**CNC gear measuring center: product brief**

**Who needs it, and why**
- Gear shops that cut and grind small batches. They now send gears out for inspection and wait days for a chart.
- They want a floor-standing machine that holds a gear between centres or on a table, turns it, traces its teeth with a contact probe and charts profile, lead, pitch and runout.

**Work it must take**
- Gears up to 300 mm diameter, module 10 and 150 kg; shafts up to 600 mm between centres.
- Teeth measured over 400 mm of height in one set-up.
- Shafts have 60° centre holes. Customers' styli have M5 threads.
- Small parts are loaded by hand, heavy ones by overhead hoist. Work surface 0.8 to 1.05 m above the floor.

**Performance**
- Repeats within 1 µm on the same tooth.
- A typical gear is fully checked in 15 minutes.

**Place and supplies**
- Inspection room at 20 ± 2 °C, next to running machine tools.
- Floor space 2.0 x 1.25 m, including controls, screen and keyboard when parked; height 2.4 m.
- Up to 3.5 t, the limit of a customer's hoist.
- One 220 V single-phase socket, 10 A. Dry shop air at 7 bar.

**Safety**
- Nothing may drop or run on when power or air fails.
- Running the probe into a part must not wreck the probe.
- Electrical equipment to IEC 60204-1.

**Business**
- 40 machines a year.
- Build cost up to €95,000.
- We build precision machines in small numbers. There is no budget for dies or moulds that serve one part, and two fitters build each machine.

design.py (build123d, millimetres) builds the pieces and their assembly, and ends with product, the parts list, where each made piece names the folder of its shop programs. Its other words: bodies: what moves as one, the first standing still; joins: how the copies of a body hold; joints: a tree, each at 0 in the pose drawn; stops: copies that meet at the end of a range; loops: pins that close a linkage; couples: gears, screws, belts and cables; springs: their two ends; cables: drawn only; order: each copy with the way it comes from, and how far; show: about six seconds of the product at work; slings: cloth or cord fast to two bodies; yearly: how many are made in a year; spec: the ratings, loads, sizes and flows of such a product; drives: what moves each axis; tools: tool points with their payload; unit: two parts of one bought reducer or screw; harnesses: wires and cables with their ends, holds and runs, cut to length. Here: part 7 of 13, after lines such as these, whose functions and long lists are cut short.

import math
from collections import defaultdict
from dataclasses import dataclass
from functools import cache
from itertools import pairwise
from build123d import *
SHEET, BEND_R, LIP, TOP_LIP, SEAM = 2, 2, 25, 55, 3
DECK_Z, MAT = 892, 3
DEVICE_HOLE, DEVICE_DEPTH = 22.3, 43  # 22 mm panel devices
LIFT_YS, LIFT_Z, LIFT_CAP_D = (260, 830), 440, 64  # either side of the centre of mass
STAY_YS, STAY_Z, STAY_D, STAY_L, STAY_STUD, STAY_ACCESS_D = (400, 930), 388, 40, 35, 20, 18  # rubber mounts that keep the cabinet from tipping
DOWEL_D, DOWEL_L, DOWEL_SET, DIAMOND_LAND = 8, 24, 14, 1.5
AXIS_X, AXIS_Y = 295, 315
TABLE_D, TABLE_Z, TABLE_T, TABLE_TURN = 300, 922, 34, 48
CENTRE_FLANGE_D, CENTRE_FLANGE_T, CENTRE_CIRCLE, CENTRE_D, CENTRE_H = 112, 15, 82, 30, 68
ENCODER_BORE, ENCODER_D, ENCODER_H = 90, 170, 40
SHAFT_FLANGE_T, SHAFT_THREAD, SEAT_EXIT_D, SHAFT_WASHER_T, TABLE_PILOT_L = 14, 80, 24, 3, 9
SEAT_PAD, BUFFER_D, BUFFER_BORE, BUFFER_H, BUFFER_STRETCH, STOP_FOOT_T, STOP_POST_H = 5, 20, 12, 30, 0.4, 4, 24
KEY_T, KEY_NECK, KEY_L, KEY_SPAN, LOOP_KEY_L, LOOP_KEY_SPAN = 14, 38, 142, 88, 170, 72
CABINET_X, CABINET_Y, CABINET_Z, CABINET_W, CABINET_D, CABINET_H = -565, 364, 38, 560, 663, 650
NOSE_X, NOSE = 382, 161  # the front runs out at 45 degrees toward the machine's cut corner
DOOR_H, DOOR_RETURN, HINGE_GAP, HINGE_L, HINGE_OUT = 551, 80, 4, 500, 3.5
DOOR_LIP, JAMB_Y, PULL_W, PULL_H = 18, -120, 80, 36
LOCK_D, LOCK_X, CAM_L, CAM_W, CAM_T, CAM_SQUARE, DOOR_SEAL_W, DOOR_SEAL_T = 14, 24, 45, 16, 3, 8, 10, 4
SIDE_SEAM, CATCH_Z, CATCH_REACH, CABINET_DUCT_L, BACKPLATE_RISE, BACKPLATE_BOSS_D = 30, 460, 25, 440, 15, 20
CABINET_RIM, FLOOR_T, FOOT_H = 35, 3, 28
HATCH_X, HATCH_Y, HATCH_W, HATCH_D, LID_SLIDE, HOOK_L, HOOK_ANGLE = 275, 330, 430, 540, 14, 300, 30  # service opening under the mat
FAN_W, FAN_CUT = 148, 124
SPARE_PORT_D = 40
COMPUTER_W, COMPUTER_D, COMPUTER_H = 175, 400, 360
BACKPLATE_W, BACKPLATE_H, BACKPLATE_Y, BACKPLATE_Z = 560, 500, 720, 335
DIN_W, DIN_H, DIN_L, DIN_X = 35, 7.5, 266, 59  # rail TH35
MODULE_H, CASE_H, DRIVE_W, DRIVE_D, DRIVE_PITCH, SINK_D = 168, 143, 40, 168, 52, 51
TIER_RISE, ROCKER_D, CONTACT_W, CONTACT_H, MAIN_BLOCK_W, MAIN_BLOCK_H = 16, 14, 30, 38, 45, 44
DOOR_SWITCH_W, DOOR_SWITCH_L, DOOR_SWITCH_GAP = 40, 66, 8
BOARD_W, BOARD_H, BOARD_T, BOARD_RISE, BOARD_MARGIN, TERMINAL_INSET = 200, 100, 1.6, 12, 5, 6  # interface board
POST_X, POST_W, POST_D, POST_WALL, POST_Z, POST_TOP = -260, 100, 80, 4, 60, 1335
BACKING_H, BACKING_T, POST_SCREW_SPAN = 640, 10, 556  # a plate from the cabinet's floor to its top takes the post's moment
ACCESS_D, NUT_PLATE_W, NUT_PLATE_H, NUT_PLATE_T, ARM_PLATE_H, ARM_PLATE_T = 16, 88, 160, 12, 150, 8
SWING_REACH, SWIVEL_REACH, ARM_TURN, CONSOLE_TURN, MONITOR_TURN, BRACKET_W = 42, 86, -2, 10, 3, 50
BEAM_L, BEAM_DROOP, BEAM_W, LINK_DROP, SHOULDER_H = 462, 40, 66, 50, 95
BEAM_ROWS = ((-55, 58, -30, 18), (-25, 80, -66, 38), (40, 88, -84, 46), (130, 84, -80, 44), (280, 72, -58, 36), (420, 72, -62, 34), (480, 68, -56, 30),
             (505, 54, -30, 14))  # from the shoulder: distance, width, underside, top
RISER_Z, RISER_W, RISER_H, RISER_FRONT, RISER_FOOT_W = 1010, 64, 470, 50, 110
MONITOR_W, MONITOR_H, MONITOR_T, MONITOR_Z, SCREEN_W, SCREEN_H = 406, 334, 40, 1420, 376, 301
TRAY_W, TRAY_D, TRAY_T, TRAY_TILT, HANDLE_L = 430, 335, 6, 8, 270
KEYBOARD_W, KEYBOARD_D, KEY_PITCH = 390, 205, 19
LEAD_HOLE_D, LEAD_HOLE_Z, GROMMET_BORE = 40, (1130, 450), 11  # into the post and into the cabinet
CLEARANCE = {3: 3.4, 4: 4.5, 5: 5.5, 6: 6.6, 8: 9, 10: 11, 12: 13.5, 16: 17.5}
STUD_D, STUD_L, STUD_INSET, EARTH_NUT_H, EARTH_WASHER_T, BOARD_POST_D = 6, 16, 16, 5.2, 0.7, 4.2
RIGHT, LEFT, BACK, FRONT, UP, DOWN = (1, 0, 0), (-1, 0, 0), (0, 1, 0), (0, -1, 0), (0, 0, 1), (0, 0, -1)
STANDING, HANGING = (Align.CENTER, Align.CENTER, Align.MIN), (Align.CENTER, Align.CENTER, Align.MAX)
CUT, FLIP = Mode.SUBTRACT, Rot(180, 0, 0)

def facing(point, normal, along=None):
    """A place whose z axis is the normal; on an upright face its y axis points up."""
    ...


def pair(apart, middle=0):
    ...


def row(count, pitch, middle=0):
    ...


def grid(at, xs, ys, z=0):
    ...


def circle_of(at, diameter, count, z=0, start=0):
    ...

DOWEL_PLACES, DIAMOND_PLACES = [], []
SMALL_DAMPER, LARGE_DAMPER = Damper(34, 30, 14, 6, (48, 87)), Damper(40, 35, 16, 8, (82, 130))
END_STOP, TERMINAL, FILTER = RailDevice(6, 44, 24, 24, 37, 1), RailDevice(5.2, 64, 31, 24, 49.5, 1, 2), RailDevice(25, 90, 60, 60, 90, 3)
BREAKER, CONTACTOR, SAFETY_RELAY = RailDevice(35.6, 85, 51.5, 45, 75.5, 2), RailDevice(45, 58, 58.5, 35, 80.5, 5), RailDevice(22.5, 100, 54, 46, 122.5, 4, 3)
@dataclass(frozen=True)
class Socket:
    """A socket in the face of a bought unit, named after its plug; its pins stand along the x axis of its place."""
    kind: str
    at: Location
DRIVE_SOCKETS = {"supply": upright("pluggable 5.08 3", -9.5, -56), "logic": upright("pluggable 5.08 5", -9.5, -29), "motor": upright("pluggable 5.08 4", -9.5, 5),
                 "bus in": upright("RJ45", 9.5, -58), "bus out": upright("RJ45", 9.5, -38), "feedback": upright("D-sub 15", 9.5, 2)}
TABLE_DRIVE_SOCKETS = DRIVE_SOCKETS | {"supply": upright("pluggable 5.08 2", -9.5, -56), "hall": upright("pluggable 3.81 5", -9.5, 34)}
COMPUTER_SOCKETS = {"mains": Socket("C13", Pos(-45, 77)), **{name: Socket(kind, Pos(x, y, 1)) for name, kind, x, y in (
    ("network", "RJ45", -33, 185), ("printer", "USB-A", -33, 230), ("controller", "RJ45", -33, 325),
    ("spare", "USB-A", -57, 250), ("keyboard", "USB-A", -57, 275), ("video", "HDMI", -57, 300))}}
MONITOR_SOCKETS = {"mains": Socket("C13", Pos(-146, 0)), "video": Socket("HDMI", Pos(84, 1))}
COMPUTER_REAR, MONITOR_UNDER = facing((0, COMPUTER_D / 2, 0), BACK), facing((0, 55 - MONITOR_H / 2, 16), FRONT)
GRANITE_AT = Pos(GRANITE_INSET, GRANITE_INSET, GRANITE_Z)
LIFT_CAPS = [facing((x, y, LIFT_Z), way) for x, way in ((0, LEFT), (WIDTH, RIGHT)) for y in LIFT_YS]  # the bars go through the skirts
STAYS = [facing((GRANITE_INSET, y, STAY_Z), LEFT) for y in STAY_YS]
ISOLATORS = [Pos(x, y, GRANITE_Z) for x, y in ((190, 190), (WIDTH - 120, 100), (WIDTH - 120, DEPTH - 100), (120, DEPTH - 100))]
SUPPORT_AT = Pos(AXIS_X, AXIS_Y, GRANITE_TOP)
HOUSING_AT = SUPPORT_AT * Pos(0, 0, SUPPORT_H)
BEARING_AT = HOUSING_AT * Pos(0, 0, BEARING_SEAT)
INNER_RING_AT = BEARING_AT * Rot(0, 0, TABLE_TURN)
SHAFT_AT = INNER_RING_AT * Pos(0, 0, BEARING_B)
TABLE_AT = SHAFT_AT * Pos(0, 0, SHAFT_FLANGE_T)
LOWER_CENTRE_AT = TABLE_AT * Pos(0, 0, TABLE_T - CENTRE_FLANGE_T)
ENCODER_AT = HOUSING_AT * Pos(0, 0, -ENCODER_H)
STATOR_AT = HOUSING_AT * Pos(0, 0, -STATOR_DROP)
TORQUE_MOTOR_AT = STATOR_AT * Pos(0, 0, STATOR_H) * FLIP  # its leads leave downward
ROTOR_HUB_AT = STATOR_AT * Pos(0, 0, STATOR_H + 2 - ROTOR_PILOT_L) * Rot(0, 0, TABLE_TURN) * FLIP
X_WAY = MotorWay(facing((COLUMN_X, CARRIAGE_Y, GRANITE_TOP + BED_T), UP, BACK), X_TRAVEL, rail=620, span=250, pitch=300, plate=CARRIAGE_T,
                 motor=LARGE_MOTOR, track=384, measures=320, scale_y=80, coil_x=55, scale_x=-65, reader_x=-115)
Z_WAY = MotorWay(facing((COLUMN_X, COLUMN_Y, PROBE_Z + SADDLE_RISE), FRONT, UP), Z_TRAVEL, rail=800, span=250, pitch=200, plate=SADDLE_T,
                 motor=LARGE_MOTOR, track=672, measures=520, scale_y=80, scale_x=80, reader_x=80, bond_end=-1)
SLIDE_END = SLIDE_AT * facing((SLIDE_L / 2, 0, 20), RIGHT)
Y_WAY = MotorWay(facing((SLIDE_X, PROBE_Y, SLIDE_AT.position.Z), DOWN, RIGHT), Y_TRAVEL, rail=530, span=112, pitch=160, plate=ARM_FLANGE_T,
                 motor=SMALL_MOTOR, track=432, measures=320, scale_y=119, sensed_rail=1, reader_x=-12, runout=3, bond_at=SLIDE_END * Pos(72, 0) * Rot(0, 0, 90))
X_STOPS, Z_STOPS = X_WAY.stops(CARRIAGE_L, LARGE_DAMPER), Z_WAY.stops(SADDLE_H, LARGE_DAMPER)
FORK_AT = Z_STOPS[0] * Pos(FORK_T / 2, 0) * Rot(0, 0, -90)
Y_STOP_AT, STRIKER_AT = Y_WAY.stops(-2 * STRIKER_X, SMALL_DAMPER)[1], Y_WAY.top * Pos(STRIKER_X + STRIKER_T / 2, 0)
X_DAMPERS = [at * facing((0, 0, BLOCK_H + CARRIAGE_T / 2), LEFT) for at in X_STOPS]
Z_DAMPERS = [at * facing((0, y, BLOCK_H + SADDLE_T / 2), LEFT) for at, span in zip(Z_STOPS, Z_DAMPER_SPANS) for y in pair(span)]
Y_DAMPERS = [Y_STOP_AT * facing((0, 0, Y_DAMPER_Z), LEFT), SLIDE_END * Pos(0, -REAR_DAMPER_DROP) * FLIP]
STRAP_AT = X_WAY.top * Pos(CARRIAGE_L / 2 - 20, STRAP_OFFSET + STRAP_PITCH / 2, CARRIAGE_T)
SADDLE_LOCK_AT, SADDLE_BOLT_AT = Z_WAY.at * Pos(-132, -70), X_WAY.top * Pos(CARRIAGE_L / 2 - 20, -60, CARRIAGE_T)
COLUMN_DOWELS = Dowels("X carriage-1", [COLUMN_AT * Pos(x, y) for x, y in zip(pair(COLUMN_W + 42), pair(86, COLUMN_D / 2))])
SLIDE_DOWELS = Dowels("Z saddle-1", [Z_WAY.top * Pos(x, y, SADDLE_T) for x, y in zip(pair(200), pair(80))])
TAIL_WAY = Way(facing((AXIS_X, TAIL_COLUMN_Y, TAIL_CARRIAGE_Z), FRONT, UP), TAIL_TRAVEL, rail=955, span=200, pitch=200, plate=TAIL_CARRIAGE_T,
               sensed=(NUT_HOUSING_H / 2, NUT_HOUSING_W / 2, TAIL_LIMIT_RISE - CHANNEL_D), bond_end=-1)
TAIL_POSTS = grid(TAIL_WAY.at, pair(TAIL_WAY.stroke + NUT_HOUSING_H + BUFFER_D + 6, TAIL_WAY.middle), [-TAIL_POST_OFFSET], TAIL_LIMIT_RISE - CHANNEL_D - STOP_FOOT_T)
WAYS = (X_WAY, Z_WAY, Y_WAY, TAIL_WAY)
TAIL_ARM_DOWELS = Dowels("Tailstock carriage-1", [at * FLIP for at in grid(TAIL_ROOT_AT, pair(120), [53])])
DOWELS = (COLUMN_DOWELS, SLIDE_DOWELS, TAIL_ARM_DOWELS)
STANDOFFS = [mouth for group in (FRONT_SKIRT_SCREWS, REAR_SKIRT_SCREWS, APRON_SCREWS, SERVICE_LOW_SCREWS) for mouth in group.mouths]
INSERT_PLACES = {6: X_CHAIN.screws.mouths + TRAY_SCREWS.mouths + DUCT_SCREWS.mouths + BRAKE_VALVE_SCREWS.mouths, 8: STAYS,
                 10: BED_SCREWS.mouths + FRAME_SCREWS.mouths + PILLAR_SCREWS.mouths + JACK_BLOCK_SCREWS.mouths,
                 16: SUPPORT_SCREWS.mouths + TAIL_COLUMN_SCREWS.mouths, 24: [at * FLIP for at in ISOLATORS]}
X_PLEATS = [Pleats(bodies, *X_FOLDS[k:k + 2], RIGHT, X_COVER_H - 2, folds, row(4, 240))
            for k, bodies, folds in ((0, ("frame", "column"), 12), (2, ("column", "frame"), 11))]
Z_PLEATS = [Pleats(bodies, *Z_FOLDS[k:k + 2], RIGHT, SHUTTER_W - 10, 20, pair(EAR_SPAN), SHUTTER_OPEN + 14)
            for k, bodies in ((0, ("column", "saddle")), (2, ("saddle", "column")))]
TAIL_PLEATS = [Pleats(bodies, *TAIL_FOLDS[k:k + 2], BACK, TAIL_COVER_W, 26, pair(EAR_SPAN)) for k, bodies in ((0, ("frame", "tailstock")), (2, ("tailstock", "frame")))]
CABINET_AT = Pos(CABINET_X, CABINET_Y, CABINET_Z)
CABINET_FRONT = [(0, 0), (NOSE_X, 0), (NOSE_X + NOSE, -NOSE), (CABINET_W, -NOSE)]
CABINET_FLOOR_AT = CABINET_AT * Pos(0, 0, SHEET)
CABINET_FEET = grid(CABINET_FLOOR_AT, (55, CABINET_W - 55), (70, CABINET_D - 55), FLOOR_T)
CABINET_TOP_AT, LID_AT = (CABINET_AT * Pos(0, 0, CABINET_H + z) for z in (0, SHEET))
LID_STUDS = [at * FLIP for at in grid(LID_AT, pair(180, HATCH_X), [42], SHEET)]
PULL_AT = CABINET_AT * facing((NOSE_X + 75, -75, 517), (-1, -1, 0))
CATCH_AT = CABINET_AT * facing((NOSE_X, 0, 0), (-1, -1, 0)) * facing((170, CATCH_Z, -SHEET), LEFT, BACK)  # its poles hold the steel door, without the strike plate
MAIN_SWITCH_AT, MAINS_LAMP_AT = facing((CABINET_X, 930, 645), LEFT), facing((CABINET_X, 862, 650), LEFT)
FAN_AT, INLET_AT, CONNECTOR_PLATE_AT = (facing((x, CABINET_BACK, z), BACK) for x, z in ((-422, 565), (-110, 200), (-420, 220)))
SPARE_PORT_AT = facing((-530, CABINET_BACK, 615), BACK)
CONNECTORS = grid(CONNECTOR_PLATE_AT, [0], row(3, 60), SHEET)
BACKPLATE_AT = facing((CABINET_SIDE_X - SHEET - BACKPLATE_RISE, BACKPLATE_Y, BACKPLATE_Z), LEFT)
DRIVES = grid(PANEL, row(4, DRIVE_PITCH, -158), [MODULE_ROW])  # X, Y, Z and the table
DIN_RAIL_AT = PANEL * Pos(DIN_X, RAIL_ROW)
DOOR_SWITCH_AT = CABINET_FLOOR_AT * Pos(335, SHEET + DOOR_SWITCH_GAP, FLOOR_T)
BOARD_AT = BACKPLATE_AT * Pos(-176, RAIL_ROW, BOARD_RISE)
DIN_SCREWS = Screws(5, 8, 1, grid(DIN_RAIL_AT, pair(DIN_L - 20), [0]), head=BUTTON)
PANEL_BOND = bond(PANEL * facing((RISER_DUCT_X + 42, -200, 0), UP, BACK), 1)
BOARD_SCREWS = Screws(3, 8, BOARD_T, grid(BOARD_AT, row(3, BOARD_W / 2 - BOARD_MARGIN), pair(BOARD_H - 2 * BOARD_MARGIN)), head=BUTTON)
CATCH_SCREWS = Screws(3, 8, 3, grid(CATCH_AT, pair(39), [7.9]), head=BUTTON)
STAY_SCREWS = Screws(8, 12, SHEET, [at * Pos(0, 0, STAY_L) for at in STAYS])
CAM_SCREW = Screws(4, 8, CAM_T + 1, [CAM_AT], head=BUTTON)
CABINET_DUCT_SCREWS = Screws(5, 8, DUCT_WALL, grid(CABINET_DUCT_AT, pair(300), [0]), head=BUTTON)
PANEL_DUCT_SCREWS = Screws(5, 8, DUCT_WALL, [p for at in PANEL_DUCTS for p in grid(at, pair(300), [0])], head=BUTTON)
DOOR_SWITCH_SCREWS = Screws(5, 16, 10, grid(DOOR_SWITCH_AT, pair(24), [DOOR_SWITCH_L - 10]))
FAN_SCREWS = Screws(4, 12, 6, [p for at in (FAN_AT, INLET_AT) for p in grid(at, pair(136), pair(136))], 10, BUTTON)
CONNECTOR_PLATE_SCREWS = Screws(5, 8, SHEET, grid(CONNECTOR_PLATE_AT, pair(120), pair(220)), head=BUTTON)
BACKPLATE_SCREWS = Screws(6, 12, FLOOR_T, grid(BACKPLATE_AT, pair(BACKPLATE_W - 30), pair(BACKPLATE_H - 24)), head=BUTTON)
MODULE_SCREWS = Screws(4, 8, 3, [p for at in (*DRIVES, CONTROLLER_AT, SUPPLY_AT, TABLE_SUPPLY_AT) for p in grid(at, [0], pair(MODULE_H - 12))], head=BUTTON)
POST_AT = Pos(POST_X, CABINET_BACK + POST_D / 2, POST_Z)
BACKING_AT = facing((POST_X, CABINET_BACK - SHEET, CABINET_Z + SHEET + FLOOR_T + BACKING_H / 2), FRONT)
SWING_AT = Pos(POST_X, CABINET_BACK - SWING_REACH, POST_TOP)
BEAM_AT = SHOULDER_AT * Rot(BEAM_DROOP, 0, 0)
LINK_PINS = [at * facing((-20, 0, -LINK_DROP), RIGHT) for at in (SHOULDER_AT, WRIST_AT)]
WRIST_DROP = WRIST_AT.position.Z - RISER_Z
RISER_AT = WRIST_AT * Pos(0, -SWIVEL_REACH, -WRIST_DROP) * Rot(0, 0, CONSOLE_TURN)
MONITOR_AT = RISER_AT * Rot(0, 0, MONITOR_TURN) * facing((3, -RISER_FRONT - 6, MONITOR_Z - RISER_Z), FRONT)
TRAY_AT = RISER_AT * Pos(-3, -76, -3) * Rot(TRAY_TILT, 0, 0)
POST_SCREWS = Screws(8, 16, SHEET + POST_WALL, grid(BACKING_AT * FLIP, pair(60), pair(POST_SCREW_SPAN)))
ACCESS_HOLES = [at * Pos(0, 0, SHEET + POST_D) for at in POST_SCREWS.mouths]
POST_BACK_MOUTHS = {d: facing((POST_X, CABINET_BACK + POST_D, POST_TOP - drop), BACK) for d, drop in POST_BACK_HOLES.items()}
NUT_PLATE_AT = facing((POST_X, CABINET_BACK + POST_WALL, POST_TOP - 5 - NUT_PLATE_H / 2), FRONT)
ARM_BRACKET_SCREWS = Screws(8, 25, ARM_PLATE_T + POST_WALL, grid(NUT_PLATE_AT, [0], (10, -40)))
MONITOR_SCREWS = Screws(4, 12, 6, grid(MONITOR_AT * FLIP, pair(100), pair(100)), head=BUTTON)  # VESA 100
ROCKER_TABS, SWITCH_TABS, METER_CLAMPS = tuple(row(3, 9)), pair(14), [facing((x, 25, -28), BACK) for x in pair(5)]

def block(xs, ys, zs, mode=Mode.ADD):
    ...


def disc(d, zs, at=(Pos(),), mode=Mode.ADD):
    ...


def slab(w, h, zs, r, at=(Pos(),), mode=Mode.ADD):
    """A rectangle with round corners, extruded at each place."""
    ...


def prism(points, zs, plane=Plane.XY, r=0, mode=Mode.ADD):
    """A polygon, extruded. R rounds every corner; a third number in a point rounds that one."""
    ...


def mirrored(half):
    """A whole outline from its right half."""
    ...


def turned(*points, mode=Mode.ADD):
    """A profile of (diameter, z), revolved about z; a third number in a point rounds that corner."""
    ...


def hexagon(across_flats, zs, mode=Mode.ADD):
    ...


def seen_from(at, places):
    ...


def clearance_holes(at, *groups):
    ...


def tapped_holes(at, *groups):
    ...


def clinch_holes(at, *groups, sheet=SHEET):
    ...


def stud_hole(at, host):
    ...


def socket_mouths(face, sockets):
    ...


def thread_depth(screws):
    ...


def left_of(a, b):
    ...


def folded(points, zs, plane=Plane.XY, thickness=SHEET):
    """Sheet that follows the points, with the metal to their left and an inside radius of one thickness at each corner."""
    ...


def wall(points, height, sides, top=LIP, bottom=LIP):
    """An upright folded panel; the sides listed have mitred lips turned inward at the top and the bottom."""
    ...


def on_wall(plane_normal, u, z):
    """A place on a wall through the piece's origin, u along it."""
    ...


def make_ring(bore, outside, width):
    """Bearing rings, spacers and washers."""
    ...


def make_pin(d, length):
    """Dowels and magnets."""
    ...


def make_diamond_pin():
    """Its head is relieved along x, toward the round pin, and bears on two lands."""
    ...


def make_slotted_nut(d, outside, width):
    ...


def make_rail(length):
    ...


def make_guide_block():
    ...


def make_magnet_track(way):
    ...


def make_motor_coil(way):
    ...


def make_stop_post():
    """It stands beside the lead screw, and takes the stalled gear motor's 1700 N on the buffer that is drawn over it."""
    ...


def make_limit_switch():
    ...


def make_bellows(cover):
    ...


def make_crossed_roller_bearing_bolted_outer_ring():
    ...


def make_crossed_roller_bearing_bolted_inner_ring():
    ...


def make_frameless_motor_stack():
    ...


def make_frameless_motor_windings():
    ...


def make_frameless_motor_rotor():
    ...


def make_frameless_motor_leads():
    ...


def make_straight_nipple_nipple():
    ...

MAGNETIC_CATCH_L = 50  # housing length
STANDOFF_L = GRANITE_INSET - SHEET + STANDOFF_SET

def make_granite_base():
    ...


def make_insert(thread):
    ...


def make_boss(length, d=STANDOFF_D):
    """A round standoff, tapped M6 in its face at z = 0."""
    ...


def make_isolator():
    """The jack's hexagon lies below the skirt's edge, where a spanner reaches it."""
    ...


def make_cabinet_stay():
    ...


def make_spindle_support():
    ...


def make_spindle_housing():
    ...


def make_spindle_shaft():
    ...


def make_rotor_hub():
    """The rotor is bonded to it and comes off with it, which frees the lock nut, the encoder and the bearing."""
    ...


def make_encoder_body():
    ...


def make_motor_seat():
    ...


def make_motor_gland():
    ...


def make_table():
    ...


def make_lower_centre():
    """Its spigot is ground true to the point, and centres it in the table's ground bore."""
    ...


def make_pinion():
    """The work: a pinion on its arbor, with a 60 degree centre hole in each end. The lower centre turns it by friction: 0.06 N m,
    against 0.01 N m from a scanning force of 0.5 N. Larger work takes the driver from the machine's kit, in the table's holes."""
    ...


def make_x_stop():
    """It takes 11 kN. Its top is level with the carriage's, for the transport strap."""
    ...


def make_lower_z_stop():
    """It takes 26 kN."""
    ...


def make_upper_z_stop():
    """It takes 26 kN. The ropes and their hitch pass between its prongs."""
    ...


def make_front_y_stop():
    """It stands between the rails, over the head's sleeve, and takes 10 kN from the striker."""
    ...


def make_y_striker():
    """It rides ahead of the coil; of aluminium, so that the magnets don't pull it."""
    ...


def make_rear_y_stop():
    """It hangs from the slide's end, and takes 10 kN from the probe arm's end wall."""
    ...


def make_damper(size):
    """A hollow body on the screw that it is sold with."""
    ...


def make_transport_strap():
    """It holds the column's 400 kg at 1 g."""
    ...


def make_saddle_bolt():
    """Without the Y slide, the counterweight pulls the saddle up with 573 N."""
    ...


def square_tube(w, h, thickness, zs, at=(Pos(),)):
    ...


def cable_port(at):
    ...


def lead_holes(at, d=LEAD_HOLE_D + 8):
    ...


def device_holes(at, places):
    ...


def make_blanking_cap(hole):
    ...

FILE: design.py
def make_key_handle():
    with BuildPart() as handle:
        with BuildSketch():
            SlotArc(SagittaArc((4, -KEY_SPAN / 2), (4, KEY_SPAN / 2), 5), 17)
            with Locations((KEY_NECK / 2, 0)):
                Rectangle(KEY_NECK, 12)
        extrude(amount=KEY_T)
        fillet([e for e in handle.edges().filter_by(Plane.XY) if e.center().X < KEY_NECK - 1], 4)
    return handle.part


def make_key_blade():
    with BuildPart() as blade:
        hexagon(5, (KEY_NECK, KEY_L))
    return blade.part


def make_loop_key():
    with BuildPart() as key:
        with BuildSketch():
            SlotOverall(LOOP_KEY_SPAN, 16, rotation=90)
            SlotOverall(LOOP_KEY_SPAN - 6, 10, rotation=90, mode=CUT)
        extrude(amount=3)
        block((6, LOOP_KEY_L), pair(3), (0, 3))
    return key.part


# ---------------------------------------------------------------- Panel devices
def device_body(*front):
    """A 22 mm device: its threaded barrel, and the profile in front of the panel."""
    with BuildPart() as body:
        turned((0, -18), (22, -18), (22, 0), *front)
    return body.part


def ring_nut():
    disc(29, (-8, 0))
    disc(3, (-8, 0), circle_of(Pos(), 30, 8), CUT)
    disc(22, (-20, 0), mode=CUT)


@cache
def make_contact_block(w=CONTACT_W, h=CONTACT_H, elements=3):
    """A row of switch or lamp elements behind the nut, each with two screw terminals."""
    with BuildPart() as contacts:
        slab(w, h, (-DEVICE_DEPTH, -8), 2)
        for x in row(elements - 1, w / elements):
            block(pair(0.6, x), pair(h), (-DEVICE_DEPTH, -24), CUT)
        disc(6, (0, 4), grid(Pos(), row(elements, w / elements), pair(h - 12), -DEVICE_DEPTH), CUT)
        ring_nut()
    return contacts.part


@cache
def make_back_shell(d=27, clamps=(), socket=None):
    """A round housing behind the nut, which the leads enter from the rear."""
    with BuildPart() as shell:
        turned((0, -DEVICE_DEPTH), (d - 3, -DEVICE_DEPTH), (d, 6 - DEVICE_DEPTH), (d, -8), (0, -8))
        if socket:
            socket_mouths(Pos(0, 0, -DEVICE_DEPTH) * FLIP, {socket: Socket(socket, Pos())})
        else:
            disc(3.6, (0, 8), [Pos(x, y, -DEVICE_DEPTH) for x, y in clamps], CUT)
        ring_nut()
    return shell.part


@cache
def make_stop_body():
    return device_body((56, 0), (56, 1), (29.5, 1), (29.5, 11), (18.1, 11), (18.1, -5), (0, -5))


@cache
def make_stop_head():
    with BuildPart() as head:
        turned((0, 0), (18, 0), (18, 16), (34, 18), (40, 22), (40, 28), (32, 33), (0, 35))
    return head.part


def make_push_button():
    return device_body((29.5, 0), (29.5, 9), (27, 11), (24, 11), (24, 9), (22, 9), (22, 12), (0, 13))


def make_fuse_holder():
    return device_body((25, 0), (25, 3), (16, 3), (15, 14), (0, 14))


@cache
def make_connector():
    return device_body((32, 0), (32, 4), (26, 4), (26, 22), (20, 22), (20, 8), (0, 8))


@cache
def make_joystick_base():
    with BuildPart() as base:
        add(device_body((38, 0), (38, 3), (34, 5), (0, 5)))
        Sphere(8, mode=CUT)
    return base.part


@cache
def make_joystick_lever():
    with BuildPart() as lever:
        Sphere(7.95)
        turned((0, 5), (6, 5), (6, 10), (27, 10), (27, 13), (20, 15), (21, 18), (15, 20), (16, 23), (11, 26), (12, 34), (22, 52), (21, 56), (14, 59), (0, 60))
    return lever.part


def make_main_switch_body():
    with BuildPart() as body:
        add(device_body((64, 0), (62, 22), (50, 22), (50, 8), (8.1, 8), (8.1, -5), (0, -5)))
        slab(66, 66, (0, 6), 6)
        disc(8.1, (0, 6), mode=CUT)
    return body.part


def make_main_switch_knob():
    with BuildPart() as knob:
        turned((0, -5), (8, -5), (8, 8.1), (48, 8.1), (48, 22), (0, 22))
        slab(14, 50, (22, 38), 5)
    return knob.part


def snap_barbs(w, panel, length=8):
    prism([(-w / 2 - 0.5, -panel - 0.05), (-w / 2 + 0.2, -panel - 5), (w / 2 - 0.2, -panel - 5), (w / 2 + 0.5, -panel - 0.05)], pair(length), Plane.XZ)


def snap_body(w, h, depth, panel):
    """What lies behind the bezel of a snap-in part, with a barb on two sides."""
    slab(w - 0.2, h - 0.2, (-depth, 0), 2)
    snap_barbs(w, panel)


def make_rocker(w, h, panel, tabs):
    with BuildPart() as switch:
        snap_body(w, h, ROCKER_D, panel)
        for y in tabs:
            block(pair(4.8), pair(0.8, y), (-ROCKER_D - 7, -ROCKER_D))  # tabs 4.8, DIN 46244
        slab(w + 4, h + 4, (0, 2), 2)
        prism([(3 - h / 2, 2), (h / 2 - 3, 2), (h / 2 - 3, 6), (0, 3.5), (3 - h / 2, 6)], pair(w - 6), Plane.YZ)
    return switch.part


def make_hour_meter():
    with BuildPart() as meter:
        turned((0, -35), (50, -35), (50, -7), (51.2, -SHEET - 0.05), (50, -SHEET - 0.05), (50, 0), (0, 0))
        slab(62, 66, (0, 3), 4)
        disc(3.6, (-8, 0), METER_CLAMPS, CUT)
    return meter.part


def make_hour_meter_dial():
    with BuildPart() as dial:
        turned((0, 3), (50, 3), (48, 8), (43, 8), (42, 5), (0, 5))
        slab(30, 8, (4, 5), 1, [Pos(0, -3)], CUT)
    return dial.part


# ---------------------------------------------------------------- Side cabinet
def make_cabinet_shell():
    jamb = DOOR_RETURN + HINGE_GAP
    with BuildPart() as shell:
        wall([(CABINET_W, CABINET_D - SIDE_SEAM), (CABINET_W, CABINET_D), (0, CABINET_D), (0, jamb), (DOOR_LIP, jamb)], CABINET_H, range(3))
        slab(FAN_CUT, FAN_CUT, (-SHEET, 0), 2, seen_from(CABINET_AT, [FAN_AT, INLET_AT]), CUT)
        slab(96, 196, (-SHEET, 0), 6, seen_from(CABINET_AT, [CONNECTOR_PLATE_AT]), CUT)
        disc(SPARE_PORT_D, (-SHEET, 0), seen_from(CABINET_AT, [SPARE_PORT_AT]), CUT)
        lead_holes(CABINET_AT)
        device_holes(CABINET_AT, [MAIN_SWITCH_AT, MAINS_LAMP_AT])
        clearance_holes(CABINET_AT, POST_SCREWS)
        clinch_holes(CABINET_AT, FAN_SCREWS, CONNECTOR_PLATE_SCREWS)
    return shell.part


def make_cabinet_side():
    # The wall toward the machine
    with BuildPart() as side:
        wall([(CABINET_W, JAMB_Y), (CABINET_W, CABINET_D - SIDE_SEAM)], CABINET_H, [0])
        block((CABINET_W - SHEET, CABINET_W), (SHEET - NOSE, JAMB_Y), (BEND_R + SHEET, CABINET_H - BEND_R - SHEET))  # the door shuts against this edge
        cable_port(CABINET_AT)
        stud_hole(CABINET_AT, "Cabinet side-1")
        clearance_holes(CABINET_AT, STAY_SCREWS)
        clinch_holes(CABINET_AT, CABINET_DUCT_SCREWS)
    return side.part


def make_catch_bracket():
    knee, tip = (at.position for at in seen_from(CABINET_AT, grid(CATCH_AT, [0], (CATCH_REACH, 2))))
    side = CABINET_W - 2 * SHEET
    with BuildPart() as bracket:
        folded([(side, knee.Y + 30), (side, knee.Y), (knee.X, knee.Y), (tip.X, tip.Y)], pair(MAGNETIC_CATCH_L + 4, CATCH_Z))
        clinch_holes(CABINET_AT, CATCH_SCREWS)
    return bracket.part


def make_cabinet_brow():
    jamb = DOOR_RETURN + HINGE_GAP
    with BuildPart() as brow:
        wall([(DOOR_LIP, jamb), (0, jamb), *CABINET_FRONT], CABINET_H - DOOR_H - SEAM, (1, 2, 3), DOOR_LIP, DOOR_LIP)
    return brow.part


def make_cabinet_door():
    with BuildPart() as door:
        wall([(DOOR_LIP, DOOR_RETURN), (0, DOOR_RETURN), *CABINET_FRONT], DOOR_H, (1, 2, 3), DOOR_LIP, DOOR_LIP)
        slab(PULL_W, PULL_H, (-SHEET, 0), 1, seen_from(CABINET_AT, [PULL_AT]), CUT)
        stud_hole(CABINET_AT, "Cabinet door-1")
    return door.part


def make_door_pull():
    with BuildPart() as pull:
        snap_body(PULL_W, PULL_H, 15, SHEET)
        slab(PULL_W + 8, PULL_H + 8, (0, 2), 5)
        slab(PULL_W - 8, PULL_H - 8, (-13, 2), 4, mode=CUT)
        disc(LOCK_D + 6, (-DOOR_LIP, -13), [Pos(LOCK_X, 0)])
        disc(LOCK_D + 0.2, (-DOOR_LIP, 0), [Pos(LOCK_X, 0)], CUT)
    return pull.part


def make_lock_plug():
    with BuildPart() as plug:
        turned((0, 0), (LOCK_D, 0), (LOCK_D, -5.4), (LOCK_D + 4, -5.4), (LOCK_D + 4, -13), (0, -13))
        block(pair(CAM_SQUARE), pair(CAM_SQUARE), (0, CAM_T - 0.2))
        block(pair(1.6), pair(8), (-13, -8), CUT)  # keyhole
        disc(CAM_SCREW.d, (-thread_depth(CAM_SCREW), CAM_T), mode=CUT)
    return plug.part


def make_lock_cam():
    with BuildPart() as cam:
        slab(CAM_W, CAM_L + CAM_W / 2, (0, CAM_T), 4, [Pos(0, CAM_L / 2 - CAM_W / 4)])
        chamfer(cam.edges().group_by(Axis.Z)[0], CAM_T - 1)  # the ramp that draws the door in
        block(pair(CAM_SQUARE + 0.1), pair(CAM_SQUARE + 0.1), (0, CAM_T), CUT)
    return cam.part


def make_door_seal():
    """A foam strip under the brow; the door's top lip squeezes it by a quarter."""
    line = [Vector(p) for p in ((0, DOOR_RETURN - 6), *CABINET_FRONT)]
    normals = [left_of(a, b) for a, b in zip(line, line[1:])]
    mitres = [(m + n) / (1 + m.dot(n)) for m, n in zip(normals[:1] + normals, normals + normals[-1:])]
    outer, inner = ([p + mitre * inset for p, mitre in zip(line, mitres)] for inset in pair(DOOR_SEAL_W, DOOR_LIP / 2 + SHEET))
    with BuildPart() as seal:
        prism(outer + inner[::-1], (0, DOOR_SEAL_T))
    return seal.part


def make_hinge_leaf(side):
    """One leaf of the piano hinge; side 1 lies on the cabinet and has the pin."""
    knuckles = row(10, HINGE_L / 10, HINGE_L / 2)
    with BuildPart() as leaf:
        block((0, HINGE_OUT + DOOR_LIP), pair(1.5, side * (HINGE_GAP - 1.5) / 2), (0, HINGE_L))
        disc(6, (0, HINGE_L))
        disc(6.6, pair(HINGE_L / 10 + 0.1), [Pos(0, 0, z) for z in knuckles[side > 0::2]], CUT)
        disc(3 if side > 0 else 3.1, (0, HINGE_L), mode=Mode.ADD if side > 0 else CUT)
    return leaf.part


def make_cabinet_floor():
    right, back, front = CABINET_W - 5, CABINET_D - 5, DOOR_LIP + 2
    with BuildPart() as floor:
        prism([(front, front), (NOSE_X + 9, front), (NOSE_X + NOSE + 8, front + 1 - NOSE), (right, front + 1 - NOSE), (right, back), (front, back)], (0, FLOOR_T), r=2)
        disc(CLEARANCE[12], (-FLOOR_T, 0), seen_from(CABINET_FLOOR_AT, CABINET_FEET), CUT)
        clinch_holes(CABINET_FLOOR_AT, DOOR_SWITCH_SCREWS, sheet=FLOOR_T)
    return floor.part


def cabinet_outline(left):
    right, back = CABINET_W - 1, CABINET_D - 1
    return [(left, 1), (NOSE_X + 0.5, 1), (NOSE_X + NOSE + 0.5, 1 - NOSE), (right, 1 - NOSE), (right, back), (left, back)]


def make_cabinet_top():
    with BuildPart() as top:
        prism(cabinet_outline(1), (0, SHEET), r=3)
        slab(HATCH_W, HATCH_D, (0, SHEET), 20, [Pos(HATCH_X, HATCH_Y)], CUT)
        with BuildSketch() as slots:
            with Locations(*[(at.position.X, at.position.Y - LID_SLIDE / 2) for at in seen_from(CABINET_TOP_AT, LID_STUDS)]):
                SlotCenterToCenter(LID_SLIDE, CLEARANCE[STUD_D], 90)
        extrude(slots.sketch, SHEET, mode=CUT)
    return top.part


def make_cabinet_lid():
    with BuildPart() as lid:
        prism(cabinet_outline(CABINET_RIM), (0, SHEET), r=3)
        disc(STUD_D, (0, SHEET), seen_from(LID_AT, LID_STUDS), CUT)
    return lid.part


def make_lid_hook():
    tip = Vector(18, 0).rotate(Axis.Z, -HOOK_ANGLE)
    with BuildPart() as hook:
        folded([tip, (0, 0), (-LIP, 0)], pair(HOOK_L), Plane.YZ)
    return hook.part


def make_cabinet_mat():
    with BuildPart() as mat:
        prism(cabinet_outline(CABINET_RIM), (0, MAT))
        with Locations(*grid(Pos(), row(52, 10, (CABINET_RIM + CABINET_W) / 2), [0], MAT)):
            Box(3, 2 * CABINET_D, 1, align=HANGING, mode=CUT)
    return mat.part


def make_filter_grille(depth):
    with BuildPart() as grille:
        slab(FAN_W, FAN_W, (0, 16), 4)
        slab(FAN_CUT - 1, FAN_CUT - 1, (-depth, 0), 3)
        disc(115, (-depth, 4), mode=CUT)
        with Locations(*grid(Pos(), row(12, 10), [0], 4)):
            Box(6, FAN_CUT, 12, align=STANDING, mode=CUT)
        clearance_holes(FAN_AT, FAN_SCREWS)
    return grille.part


def make_filter_fan():
    """It draws the air out at the top; the inlet filter lies low, under the drives."""
    with BuildPart() as fan:
        add(make_filter_grille(75))
        disc(46, (-70, 4))
        with Locations(*[at * Rot(35, 0, 0) for at in circle_of(Pos(), 74, 7, -52)]):
            Box(34, 28, 1.5)
    return fan.part


def make_connector_plate():
    with BuildPart() as plate:
        slab(140, 240, (0, SHEET), 5)
        device_holes(CONNECTOR_PLATE_AT, CONNECTORS)
        stud_hole(CONNECTOR_PLATE_AT, "Connector plate-1")
        clearance_holes(CONNECTOR_PLATE_AT, CONNECTOR_PLATE_SCREWS)
    return plate.part


def make_backplate():
    with BuildPart() as plate:
        slab(BACKPLATE_W, BACKPLATE_H, (0, FLOOR_T), 5)
        clearance_holes(BACKPLATE_AT, BACKPLATE_SCREWS)
        clinch_holes(BACKPLATE_AT, MODULE_SCREWS, DIN_SCREWS, PANEL_DUCT_SCREWS, PANEL_BOND, sheet=FLOOR_T)
        disc(STAY_ACCESS_D, (0, 2 * BACKPLATE_RISE), seen_from(BACKPLATE_AT, STAY_SCREWS.mouths), CUT)
        disc(BOARD_POST_D, (-BOARD_RISE, 0), seen_from(BACKPLATE_AT, BOARD_SCREWS.mouths), CUT)
    return plate.part


def make_interface_board():
    with BuildPart() as board:
        block(pair(BOARD_W), pair(BOARD_H), (0, BOARD_T))
        disc(3.2, (0, BOARD_T), seen_from(BOARD_AT, BOARD_SCREWS.mouths), CUT)
    return board.part


def vented_case(width, zs, sockets):
    """A book-size case with slots above and below, a display, and sockets in its front."""
    prism(mirrored([(width / 2, zs[0]), (width / 2, zs[1], 4)]), pair(CASE_H), Plane.XZ)
    with Locations(*grid(Pos(), row(width // 5 - 2, 5), pair(CASE_H), sum(zs) / 2)):
        Box(2, 4, 0.6 * (zs[1] - zs[0]), mode=CUT)
    block(pair(width - 10), pair(17, 57), (zs[1], zs[1] + 2))
    socket_mouths(Pos(0, 0, zs[1]), sockets)


@cache
def make_drive_sink():
    with BuildPart() as sink:
        block(pair(DRIVE_W), pair(MODULE_H), (0, MODULE_SCREWS.grip))
        block(pair(DRIVE_W), pair(CASE_H), (0, SINK_D))
        for x in row(7, 5):
            block(pair(3, x), pair(CASE_H), (5, SINK_D - 4), CUT)
        clearance_holes(DRIVES[0], MODULE_SCREWS)
    return sink.part


@cache
def make_drive(table=False):
    with BuildPart() as drive:
        vented_case(DRIVE_W, (SINK_D, DRIVE_D), TABLE_DRIVE_SOCKETS if table else DRIVE_SOCKETS)
    return drive.part


def make_module(at, width, depth, sockets):
    with BuildPart() as module:
        block(pair(width), pair(MODULE_H), (0, MODULE_SCREWS.grip))
        vented_case(width, (0, depth), sockets)
        clearance_holes(at, MODULE_SCREWS)
    return module.part

def make_din_rail():
    half = [(13.5, 0), (13.5, DIN_H - 1), (DIN_W / 2, DIN_H - 1), (DIN_W / 2, DIN_H), (12.5, DIN_H), (12.5, 1)]
    with BuildPart() as rail:
        prism(half + [(-y, z) for y, z in half[::-1]], pair(DIN_L), Plane.YZ)
        clearance_holes(DIN_RAIL_AT, DIN_SCREWS)
    return rail.part


@cache
def make_rail_device(device):
    poles = row(device.poles, device.w / device.poles)
    with BuildPart() as case:
        for tier in range(device.tiers):
            block(pair(device.w), pair(device.tier_h(tier)), (2, device.shoulder + tier * TIER_RISE))
        block(pair(device.w), pair(device.nose_h), (device.shoulder, device.depth))
        block(pair(device.w), pair(DIN_W - 1.4), (2, DIN_H), CUT)  # its foot snaps over the rail
        block(pair(device.w), pair(DIN_W + 0.1), (DIN_H - 1.05, DIN_H), CUT)
        for tier in range(device.tiers):
            disc(3.6, (-6, 0), grid(Pos(), poles, pair(device.tier_h(tier + 0.5)), device.shoulder + tier * TIER_RISE), CUT)
            if device is not END_STOP:
                disc(3.6, (-8, 0), device.mouths(1, tier) + device.mouths(-1, tier), CUT)
        if device is TERMINAL:
            disc(2, (-8, 0), grid(Pos(), [0], pair(10), device.depth), CUT)  # for the bridges
        if device is BREAKER:
            prism([(-4, device.depth), (8, device.depth), (12, device.depth + 9), (7, device.depth + 10)], pair(device.w - 6), Plane.YZ)
    return case.part


@cache
def make_bridge(stride):
    """It joins two terminals that stand so many places apart."""
    with BuildPart() as bridge:
        block(pair((stride + 1) * TERMINAL.w), pair(4), (0, 4))
        disc(2, (-8, 0), grid(Pos(), pair(stride * TERMINAL.w), [0]))
    return bridge.part


def make_door_switch():
    """It senses the steel of the shut door."""
    with BuildPart() as switch:
        slab(DOOR_SWITCH_W, DOOR_SWITCH_W, (0, DOOR_SWITCH_W), 3, [Pos(0, DOOR_SWITCH_W / 2)])
        slab(DOOR_SWITCH_W, DOOR_SWITCH_L, (0, DOOR_SWITCH_SCREWS.grip), 3, [Pos(0, DOOR_SWITCH_L / 2)])
        disc(12, (0, DOOR_SWITCH_L), [on_wall(BACK, 0, DOOR_SWITCH_W / 2)])
        clearance_holes(DOOR_SWITCH_AT, DOOR_SWITCH_SCREWS)
    return switch.part


def make_computer():
    with BuildPart() as computer:
        slab(COMPUTER_W, COMPUTER_D, (0, COMPUTER_H), 6)
        slab(146, 42, (-2, 0), 2, [facing((0, -COMPUTER_D / 2, z), FRONT) for z in (270, 320)], CUT)
        front, rear = facing((0, -COMPUTER_D / 2, 0), FRONT), COMPUTER_REAR
        disc(16, (0, 2), [front * Pos(0, 215)])
        slab(13, 6, (-6, 0), 1, grid(front, pair(90), [215]), CUT)
        slab(130, 5, (-4, 0), 2, grid(front, [0], row(12, 12, 105)), CUT)
        slab(64, 5, (-4, 0), 2, grid(rear, [40], (*row(6, 11, 80), *row(8, 11, 270))), CUT)
        slab(56, 170, (0, 1), 2, [rear * Pos(-45, 255)])  # the panel of sockets
        socket_mouths(rear, COMPUTER_SOCKETS)
    return computer.part


# ---------------------------------------------------------------- Console
def make_console_post():
    with BuildPart() as post:
        square_tube(POST_W, POST_D, POST_WALL, (0, POST_TOP - POST_Z))
        lead_holes(POST_AT, LEAD_HOLE_D)
        disc(ACCESS_D, (-POST_WALL, 0), seen_from(POST_AT, ACCESS_HOLES), CUT)
        for d, mouth in POST_BACK_MOUTHS.items():
            disc(d, (-POST_WALL, 0), seen_from(POST_AT, [mouth]), CUT)
        clearance_holes(POST_AT, POST_SCREWS, ARM_BRACKET_SCREWS)
    return post.part


def make_post_nut_plate():
    with BuildPart() as plate:
        slab(NUT_PLATE_W, NUT_PLATE_H, (-NUT_PLATE_T, 0), 6)
        tapped_holes(NUT_PLATE_AT, ARM_BRACKET_SCREWS)
    return plate.part


def make_post_cap():
    with BuildPart() as cap:
        slab(POST_W - 2, POST_D - 2, (0, SHEET), 4)
    return cap.part


def make_post_backing():
    with BuildPart() as plate:
        slab(POST_W + 20, BACKING_H, (0, BACKING_T), 5)
        lead_holes(BACKING_AT)
        tapped_holes(BACKING_AT, POST_SCREWS)
    return plate.part


def make_arm_bracket():
    with BuildPart() as bracket:
        prism([(0, -45), (SWING_REACH - ARM_PLATE_T, -ARM_PLATE_H), (SWING_REACH, -ARM_PLATE_H), (SWING_REACH, -45)], pair(BRACKET_W), Plane.YZ)
        block(pair(BRACKET_W - 2 * ARM_PLATE_T), (0, SWING_REACH - ARM_PLATE_T), (-ARM_PLATE_H, 0), CUT)  # the screws lie between two ribs
        block(pair(BRACKET_W), (0, SWING_REACH), (-45, 0))
        disc(BRACKET_W, (-45, 0))
        disc(20, (0, 18))
        clearance_holes(SWING_AT, ARM_BRACKET_SCREWS)
    return bracket.part


def arm_fork(depth):
    """The upright at each end of the parallelogram, with its beam pin at the origin."""
    pins = [on_wall(RIGHT, 0, z) for z in (0, -LINK_DROP)]
    block(pair(40), pair(44), (-depth, 0))
    disc(44, pair(40), pins[:1])
    block(pair(14.2), pair(44), pair(44, -LINK_DROP), CUT)
    disc(12, pair(BEAM_W), pins[:1])
    disc(10, pair(40), pins[1:], CUT)


def make_arm_shoulder():
    with BuildPart() as shoulder:
        arm_fork(SHOULDER_H - 20)
        disc(60, (-SHOULDER_H, 20 - SHOULDER_H))
        disc(20.1, (-SHOULDER_H, 18.5 - SHOULDER_H), mode=CUT)
    return shoulder.part


def make_arm_beam():
    with BuildPart() as beam:
        for along, width, low, high in BEAM_ROWS:
            with BuildSketch(Plane.XZ.offset(along)):
                with Locations((0, (low + high) / 2)):
                    RectangleRounded(width, high - low, 0.3 * width)
        loft()
        block(pair(40.2), (-2 * BEAM_L, BEAM_L), (-BEAM_L, 24), CUT)
        disc(12.1, pair(2 * BEAM_W), [on_wall(RIGHT, y, 0) for y in (0, -BEAM_L)], CUT)
        disc(12, (-BEAM_W, 0), seen_from(BEAM_AT, LINK_PINS), CUT)
        for d, top in ((62, 21), (2 * SWING_REACH + 16, 1)):  # room for the shoulder's foot and for the bracket
            disc(d, (-ARM_PLATE_H, top), seen_from(BEAM_AT, [SWING_AT]), CUT)
    return beam.part


def make_arm_link():
    with BuildPart() as link:
        slab(BEAM_L + 20, 20, pair(14), 9, [on_wall(RIGHT, -BEAM_L / 2, 0)])
        disc(10.1, pair(14), [on_wall(RIGHT, y, 0) for y in (0, -BEAM_L)], CUT)
    return link.part


def make_arm_wrist():
    reach, depth = -SWIVEL_REACH, WRIST_DROP
    with BuildPart() as wrist:
        arm_fork(depth)
        block(pair(40), (reach, 22), (-depth - 25, -depth))
        disc(44, (-depth - 25, -depth), [Pos(0, reach)])
        disc(20, (-depth, 35 - depth), [Pos(0, reach)])
    return wrist.part


def make_console_riser():
    hinge = seen_from(RISER_AT, [TRAY_AT])[0].position
    pivot, (left, right) = [Pos(hinge) * Rot(0, 90, 0)], pair(RISER_FOOT_W, hinge.X)
    with BuildPart() as riser:
        slab(RISER_W, 26, (-20, RISER_H), 6, [Pos(hinge.X, 13 - RISER_FRONT)])
        block(pair(40), (-30, 0), (0, 45))
        disc(44, (0, 45))
        disc(20.1, (0, 36), mode=CUT)
        slab(120, 120, (-MONITOR_SCREWS.grip, 0), 8, seen_from(RISER_AT, [MONITOR_AT]))
        prism([(left, -20), (right, -20), (right, 62), (hinge.X + 20, 92), (hinge.X + 14, 190), (hinge.X - 14, 190), (hinge.X - 20, 92), (left, 62)],
              (RISER_FRONT - 8, RISER_FRONT + 8), Plane.XZ, 10)
        for xs in ((-RISER_FOOT_W / 2, -40), (40, RISER_FOOT_W / 2)):
            block([hinge.X + x for x in xs], (hinge.Y, -RISER_FRONT), pair(16, hinge.Z))
            disc(16, xs, pivot)
        disc(8, pair(RISER_FOOT_W), pivot)
        clearance_holes(RISER_AT, MONITOR_SCREWS)
    return riser.part


def make_keyboard_tray():
    half = [(TRAY_W / 2, -12), (TRAY_W / 2, -228), (TRAY_W / 2 - 14, -236), (TRAY_W / 2 - 20, -TRAY_D + 12), (HANDLE_L / 2, -TRAY_D - 6), (HANDLE_L / 2, -266)]
    with BuildPart() as tray:
        with BuildSketch() as outline:
            Polygon(*[(-x, y) for x, y in half], *half[::-1], align=None)
            fillet([v for v in outline.vertices() if abs(v.Y + TRAY_D - 12) < 1], 45)
        extrude(amount=-TRAY_T)
        prism([(-TRAY_W / 2, 0), (TRAY_W / 2, 0), (TRAY_W / 2, 20), (90, 34), (-90, 34), (-TRAY_W / 2, 20)], (12, 17), Plane.XZ)  # back stop
        block(pair(79.8), (-12, 0), (-TRAY_T, 0))
        disc(16, pair(79.8), [Rot(0, 90, 0)])
        disc(8, pair(80), [Rot(0, 90, 0)], CUT)
    return tray.part


def make_tray_handle():
    with BuildPart() as handle:
        disc(24, pair(HANDLE_L))
    return handle.part


def make_keyboard():
    rows, front, back = row(5, KEY_PITCH, 14), *pair(KEYBOARD_D)
    keys = [*grid(Pos(), row(14, KEY_PITCH + 1, -42), [82]), *grid(Pos(), row(4, KEY_PITCH, 147), [*rows, 71]),
            *(Pos(x + 3 * (k % 2), y) for k, y in enumerate(rows[1:]) for x in row(15, KEY_PITCH, -42)),
            *grid(Pos(), [*row(3, KEY_PITCH, -156), *row(6, KEY_PITCH, 43.5)], rows[:1])]
    with BuildPart() as keyboard:
        prism([(front, 0), (back, 0), (back, 18), (-42, 18), (front, 12)], pair(KEYBOARD_W), Plane.YZ)
        fillet(keyboard.edges().filter_by(Axis.Z), 8)
        with Locations(*keys):
            Box(KEY_PITCH - 4, KEY_PITCH - 4, 25, align=STANDING)
        block(pair(6 * KEY_PITCH - 4, -70.5), pair(KEY_PITCH - 4, rows[0]), (0, 25))  # space bar
        slab(76, 46, (11.5, 18), 3, [Pos(-66, -74)], CUT)  # touch pad
    return keyboard.part


def make_monitor():
    with BuildPart() as monitor:
        slab(MONITOR_W - 60, MONITOR_H - 110, (0, 26), 16)
        chamfer(monitor.edges().group_by(Axis.Z)[0], 12)
        slab(MONITOR_W, MONITOR_H, (26, MONITOR_T), 5)
        chamfer(monitor.edges().group_by(Axis.Z)[-1], 2)
        block(pair(SCREEN_W), pair(SCREEN_H, 3), (MONITOR_T - 4, MONITOR_T), CUT)
        slab(30, 21, (-20, 0), 1, [MONITOR_UNDER * MONITOR_SOCKETS["mains"].at])
        socket_mouths(MONITOR_UNDER, MONITOR_SOCKETS)
        tapped_holes(MONITOR_AT, MONITOR_SCREWS)
    return monitor.part


def make_screen():
    with BuildPart() as screen:
        block(pair(SCREEN_W), pair(SCREEN_H, 3), (MONITOR_T - 4, MONITOR_T - 2))
    return screen.part


# ---------------------------------------------------------------- Assembly
if __name__ == "__main__":
    assembly = Compound(children=[
        X_PLEATS[0].at * make_bellows(X_PLEATS[0]),  # Front X bellows-1
        X_PLEATS[1].at * make_bellows(X_PLEATS[1]),  # Rear X bellows-1
        Z_PLEATS[0].at * make_bellows(Z_PLEATS[0]),  # Lower Z bellows-1
        Z_PLEATS[1].at * make_bellows(Z_PLEATS[1]),  # Upper Z bellows-1
        TAIL_PLEATS[0].at * make_bellows(TAIL_PLEATS[0]),  # Lower tailstock bellows-1
        TAIL_PLEATS[1].at * make_bellows(TAIL_PLEATS[1]),  # Upper tailstock bellows-1
        GRANITE_AT * make_granite_base(),  # Granite base-1
        *[at * make_insert(6) for at in INSERT_PLACES[6]],  # Insert M6
        *[at * make_insert(8) for at in INSERT_PLACES[8]],  # Insert M8
        *[at * make_insert(10) for at in INSERT_PLACES[10]],  # Insert M10
        *[at * make_insert(16) for at in INSERT_PLACES[16]],  # Insert M16
        *[at * make_insert(24) for at in INSERT_PLACES[24]],  # Insert M24
        *[at * make_boss(STANDOFF_L) for at in STANDOFFS],  # Cover standoff
        *[at * make_isolator() for at in ISOLATORS],  # Isolator
        *[at * make_blanking_cap(LIFT_CAP_D) for at in LIFT_CAPS],  # Lifting hole cap
        *[at * make_cabinet_stay() for at in STAYS],  # Cabinet stay
        SUPPORT_AT * make_spindle_support(),  # Spindle support-1
        HOUSING_AT * make_spindle_housing(),  # Spindle housing-1
        BEARING_AT * make_crossed_roller_bearing_bolted_outer_ring(),  # Table bearing outer ring-1
        INNER_RING_AT * make_crossed_roller_bearing_bolted_inner_ring(),  # Table bearing inner ring-1
        SHAFT_AT * make_spindle_shaft(),  # Spindle shaft-1
        ENCODER_AT * make_encoder_body(),  # Encoder body-1
        ENCODER_AT * Pos(0, 0, -2) * make_ring(ENCODER_BORE, 110, ENCODER_H + 4),  # Encoder hub-1
        ENCODER_AT * Pos(0, 0, -2 - SHAFT_WASHER_T) * make_ring(SHAFT_THREAD + 0.5, 104, SHAFT_WASHER_T),  # Spindle washer-1
        ENCODER_AT * Pos(0, 0, -2 - SHAFT_WASHER_T) * make_slotted_nut(SHAFT_THREAD, 105, 22),  # Spindle nut-1
        TORQUE_MOTOR_AT * make_frameless_motor_rotor(),  # Torque rotor-1
        ROTOR_HUB_AT * make_rotor_hub(),  # Rotor hub-1
        TORQUE_MOTOR_AT * make_frameless_motor_stack(),  # Torque stator-1
        TORQUE_MOTOR_AT * make_frameless_motor_windings(),  # Torque windings-1
        TORQUE_MOTOR_AT * make_frameless_motor_leads(),  # Torque motor leads-1
        HOUSING_AT * make_motor_seat(),  # Motor seat-1
        STATOR_AT * make_motor_gland(),  # Motor gland-1
        TABLE_AT * make_table(),  # Table-1
        LOWER_CENTRE_AT * make_lower_centre(),  # Lower centre-1
        Pos(AXIS_X, AXIS_Y, TABLE_Z + CENTRE_H) * make_pinion(),  # Pinion-1
        *[at * make_rail(X_WAY.rail) for at in X_WAY.rails],  # X rail
        *[at * make_rail(Y_WAY.rail) for at in Y_WAY.rails],  # Y rail
        *[at * make_rail(Z_WAY.rail) for at in Z_WAY.rails],  # Z rail
        *[at * make_rail(TAIL_WAY.rail) for at in TAIL_WAY.rails],  # Tailstock rail
        *[at * make_guide_block() for at in X_WAY.blocks],  # X block
        *[at * make_guide_block() for at in Y_WAY.blocks],  # Y block
        *[at * make_guide_block() for at in Z_WAY.blocks],  # Z block
        *[at * make_guide_block() for at in TAIL_WAY.blocks],  # Tailstock block
        *[at * make_stop_post() for at in TAIL_POSTS],  # Stop post
        *[at * make_x_stop() for at in X_STOPS],  # X stop
        FORK_AT * make_upper_z_stop(),  # Upper Z stop-1
        Z_STOPS[1] * make_lower_z_stop(),  # Lower Z stop-1
        Y_STOP_AT * make_front_y_stop(),  # Front Y stop-1
        SLIDE_END * make_rear_y_stop(),  # Rear Y stop-1
        STRIKER_AT * make_y_striker(),  # Y striker-1
        *[at * make_damper(LARGE_DAMPER) for at in X_DAMPERS],  # X damper
        *[at * make_damper(SMALL_DAMPER) for at in Y_DAMPERS],  # Y damper
        *[at * make_damper(LARGE_DAMPER) for at in Z_DAMPERS],  # Z damper
        STRAP_AT * make_transport_strap(),  # Transport strap-1
        SADDLE_BOLT_AT * make_saddle_bolt(),  # Saddle bolt-1
        *[at * Pos(0, 0, STOP_FOOT_T) * make_ring(BUFFER_BORE, BUFFER_D, BUFFER_H) for at in TAIL_POSTS],  # Buffer
        *[at * make_straight_nipple_nipple() for way in WAYS for at in way.nipples],  # Block nipple
        *[at * make_pin(DOWEL_D, DOWEL_L) for at in DOWEL_PLACES],  # Dowel pin
        *[at * make_diamond_pin() for at in DIAMOND_PLACES],  # Diamond pin
        *[at * make_limit_switch() for way in WAYS for at in way.limits],  # Limit switch
        X_WAY.track_at * make_magnet_track(X_WAY),  # X magnet track-1
        Y_WAY.track_at * make_magnet_track(Y_WAY),  # Y magnet track-1
        Z_WAY.track_at * make_magnet_track(Z_WAY),  # Z magnet track-1
        X_WAY.coil_at * make_motor_coil(X_WAY),  # X motor coil-1
        Y_WAY.coil_at * make_motor_coil(Y_WAY),  # Y motor coil-1
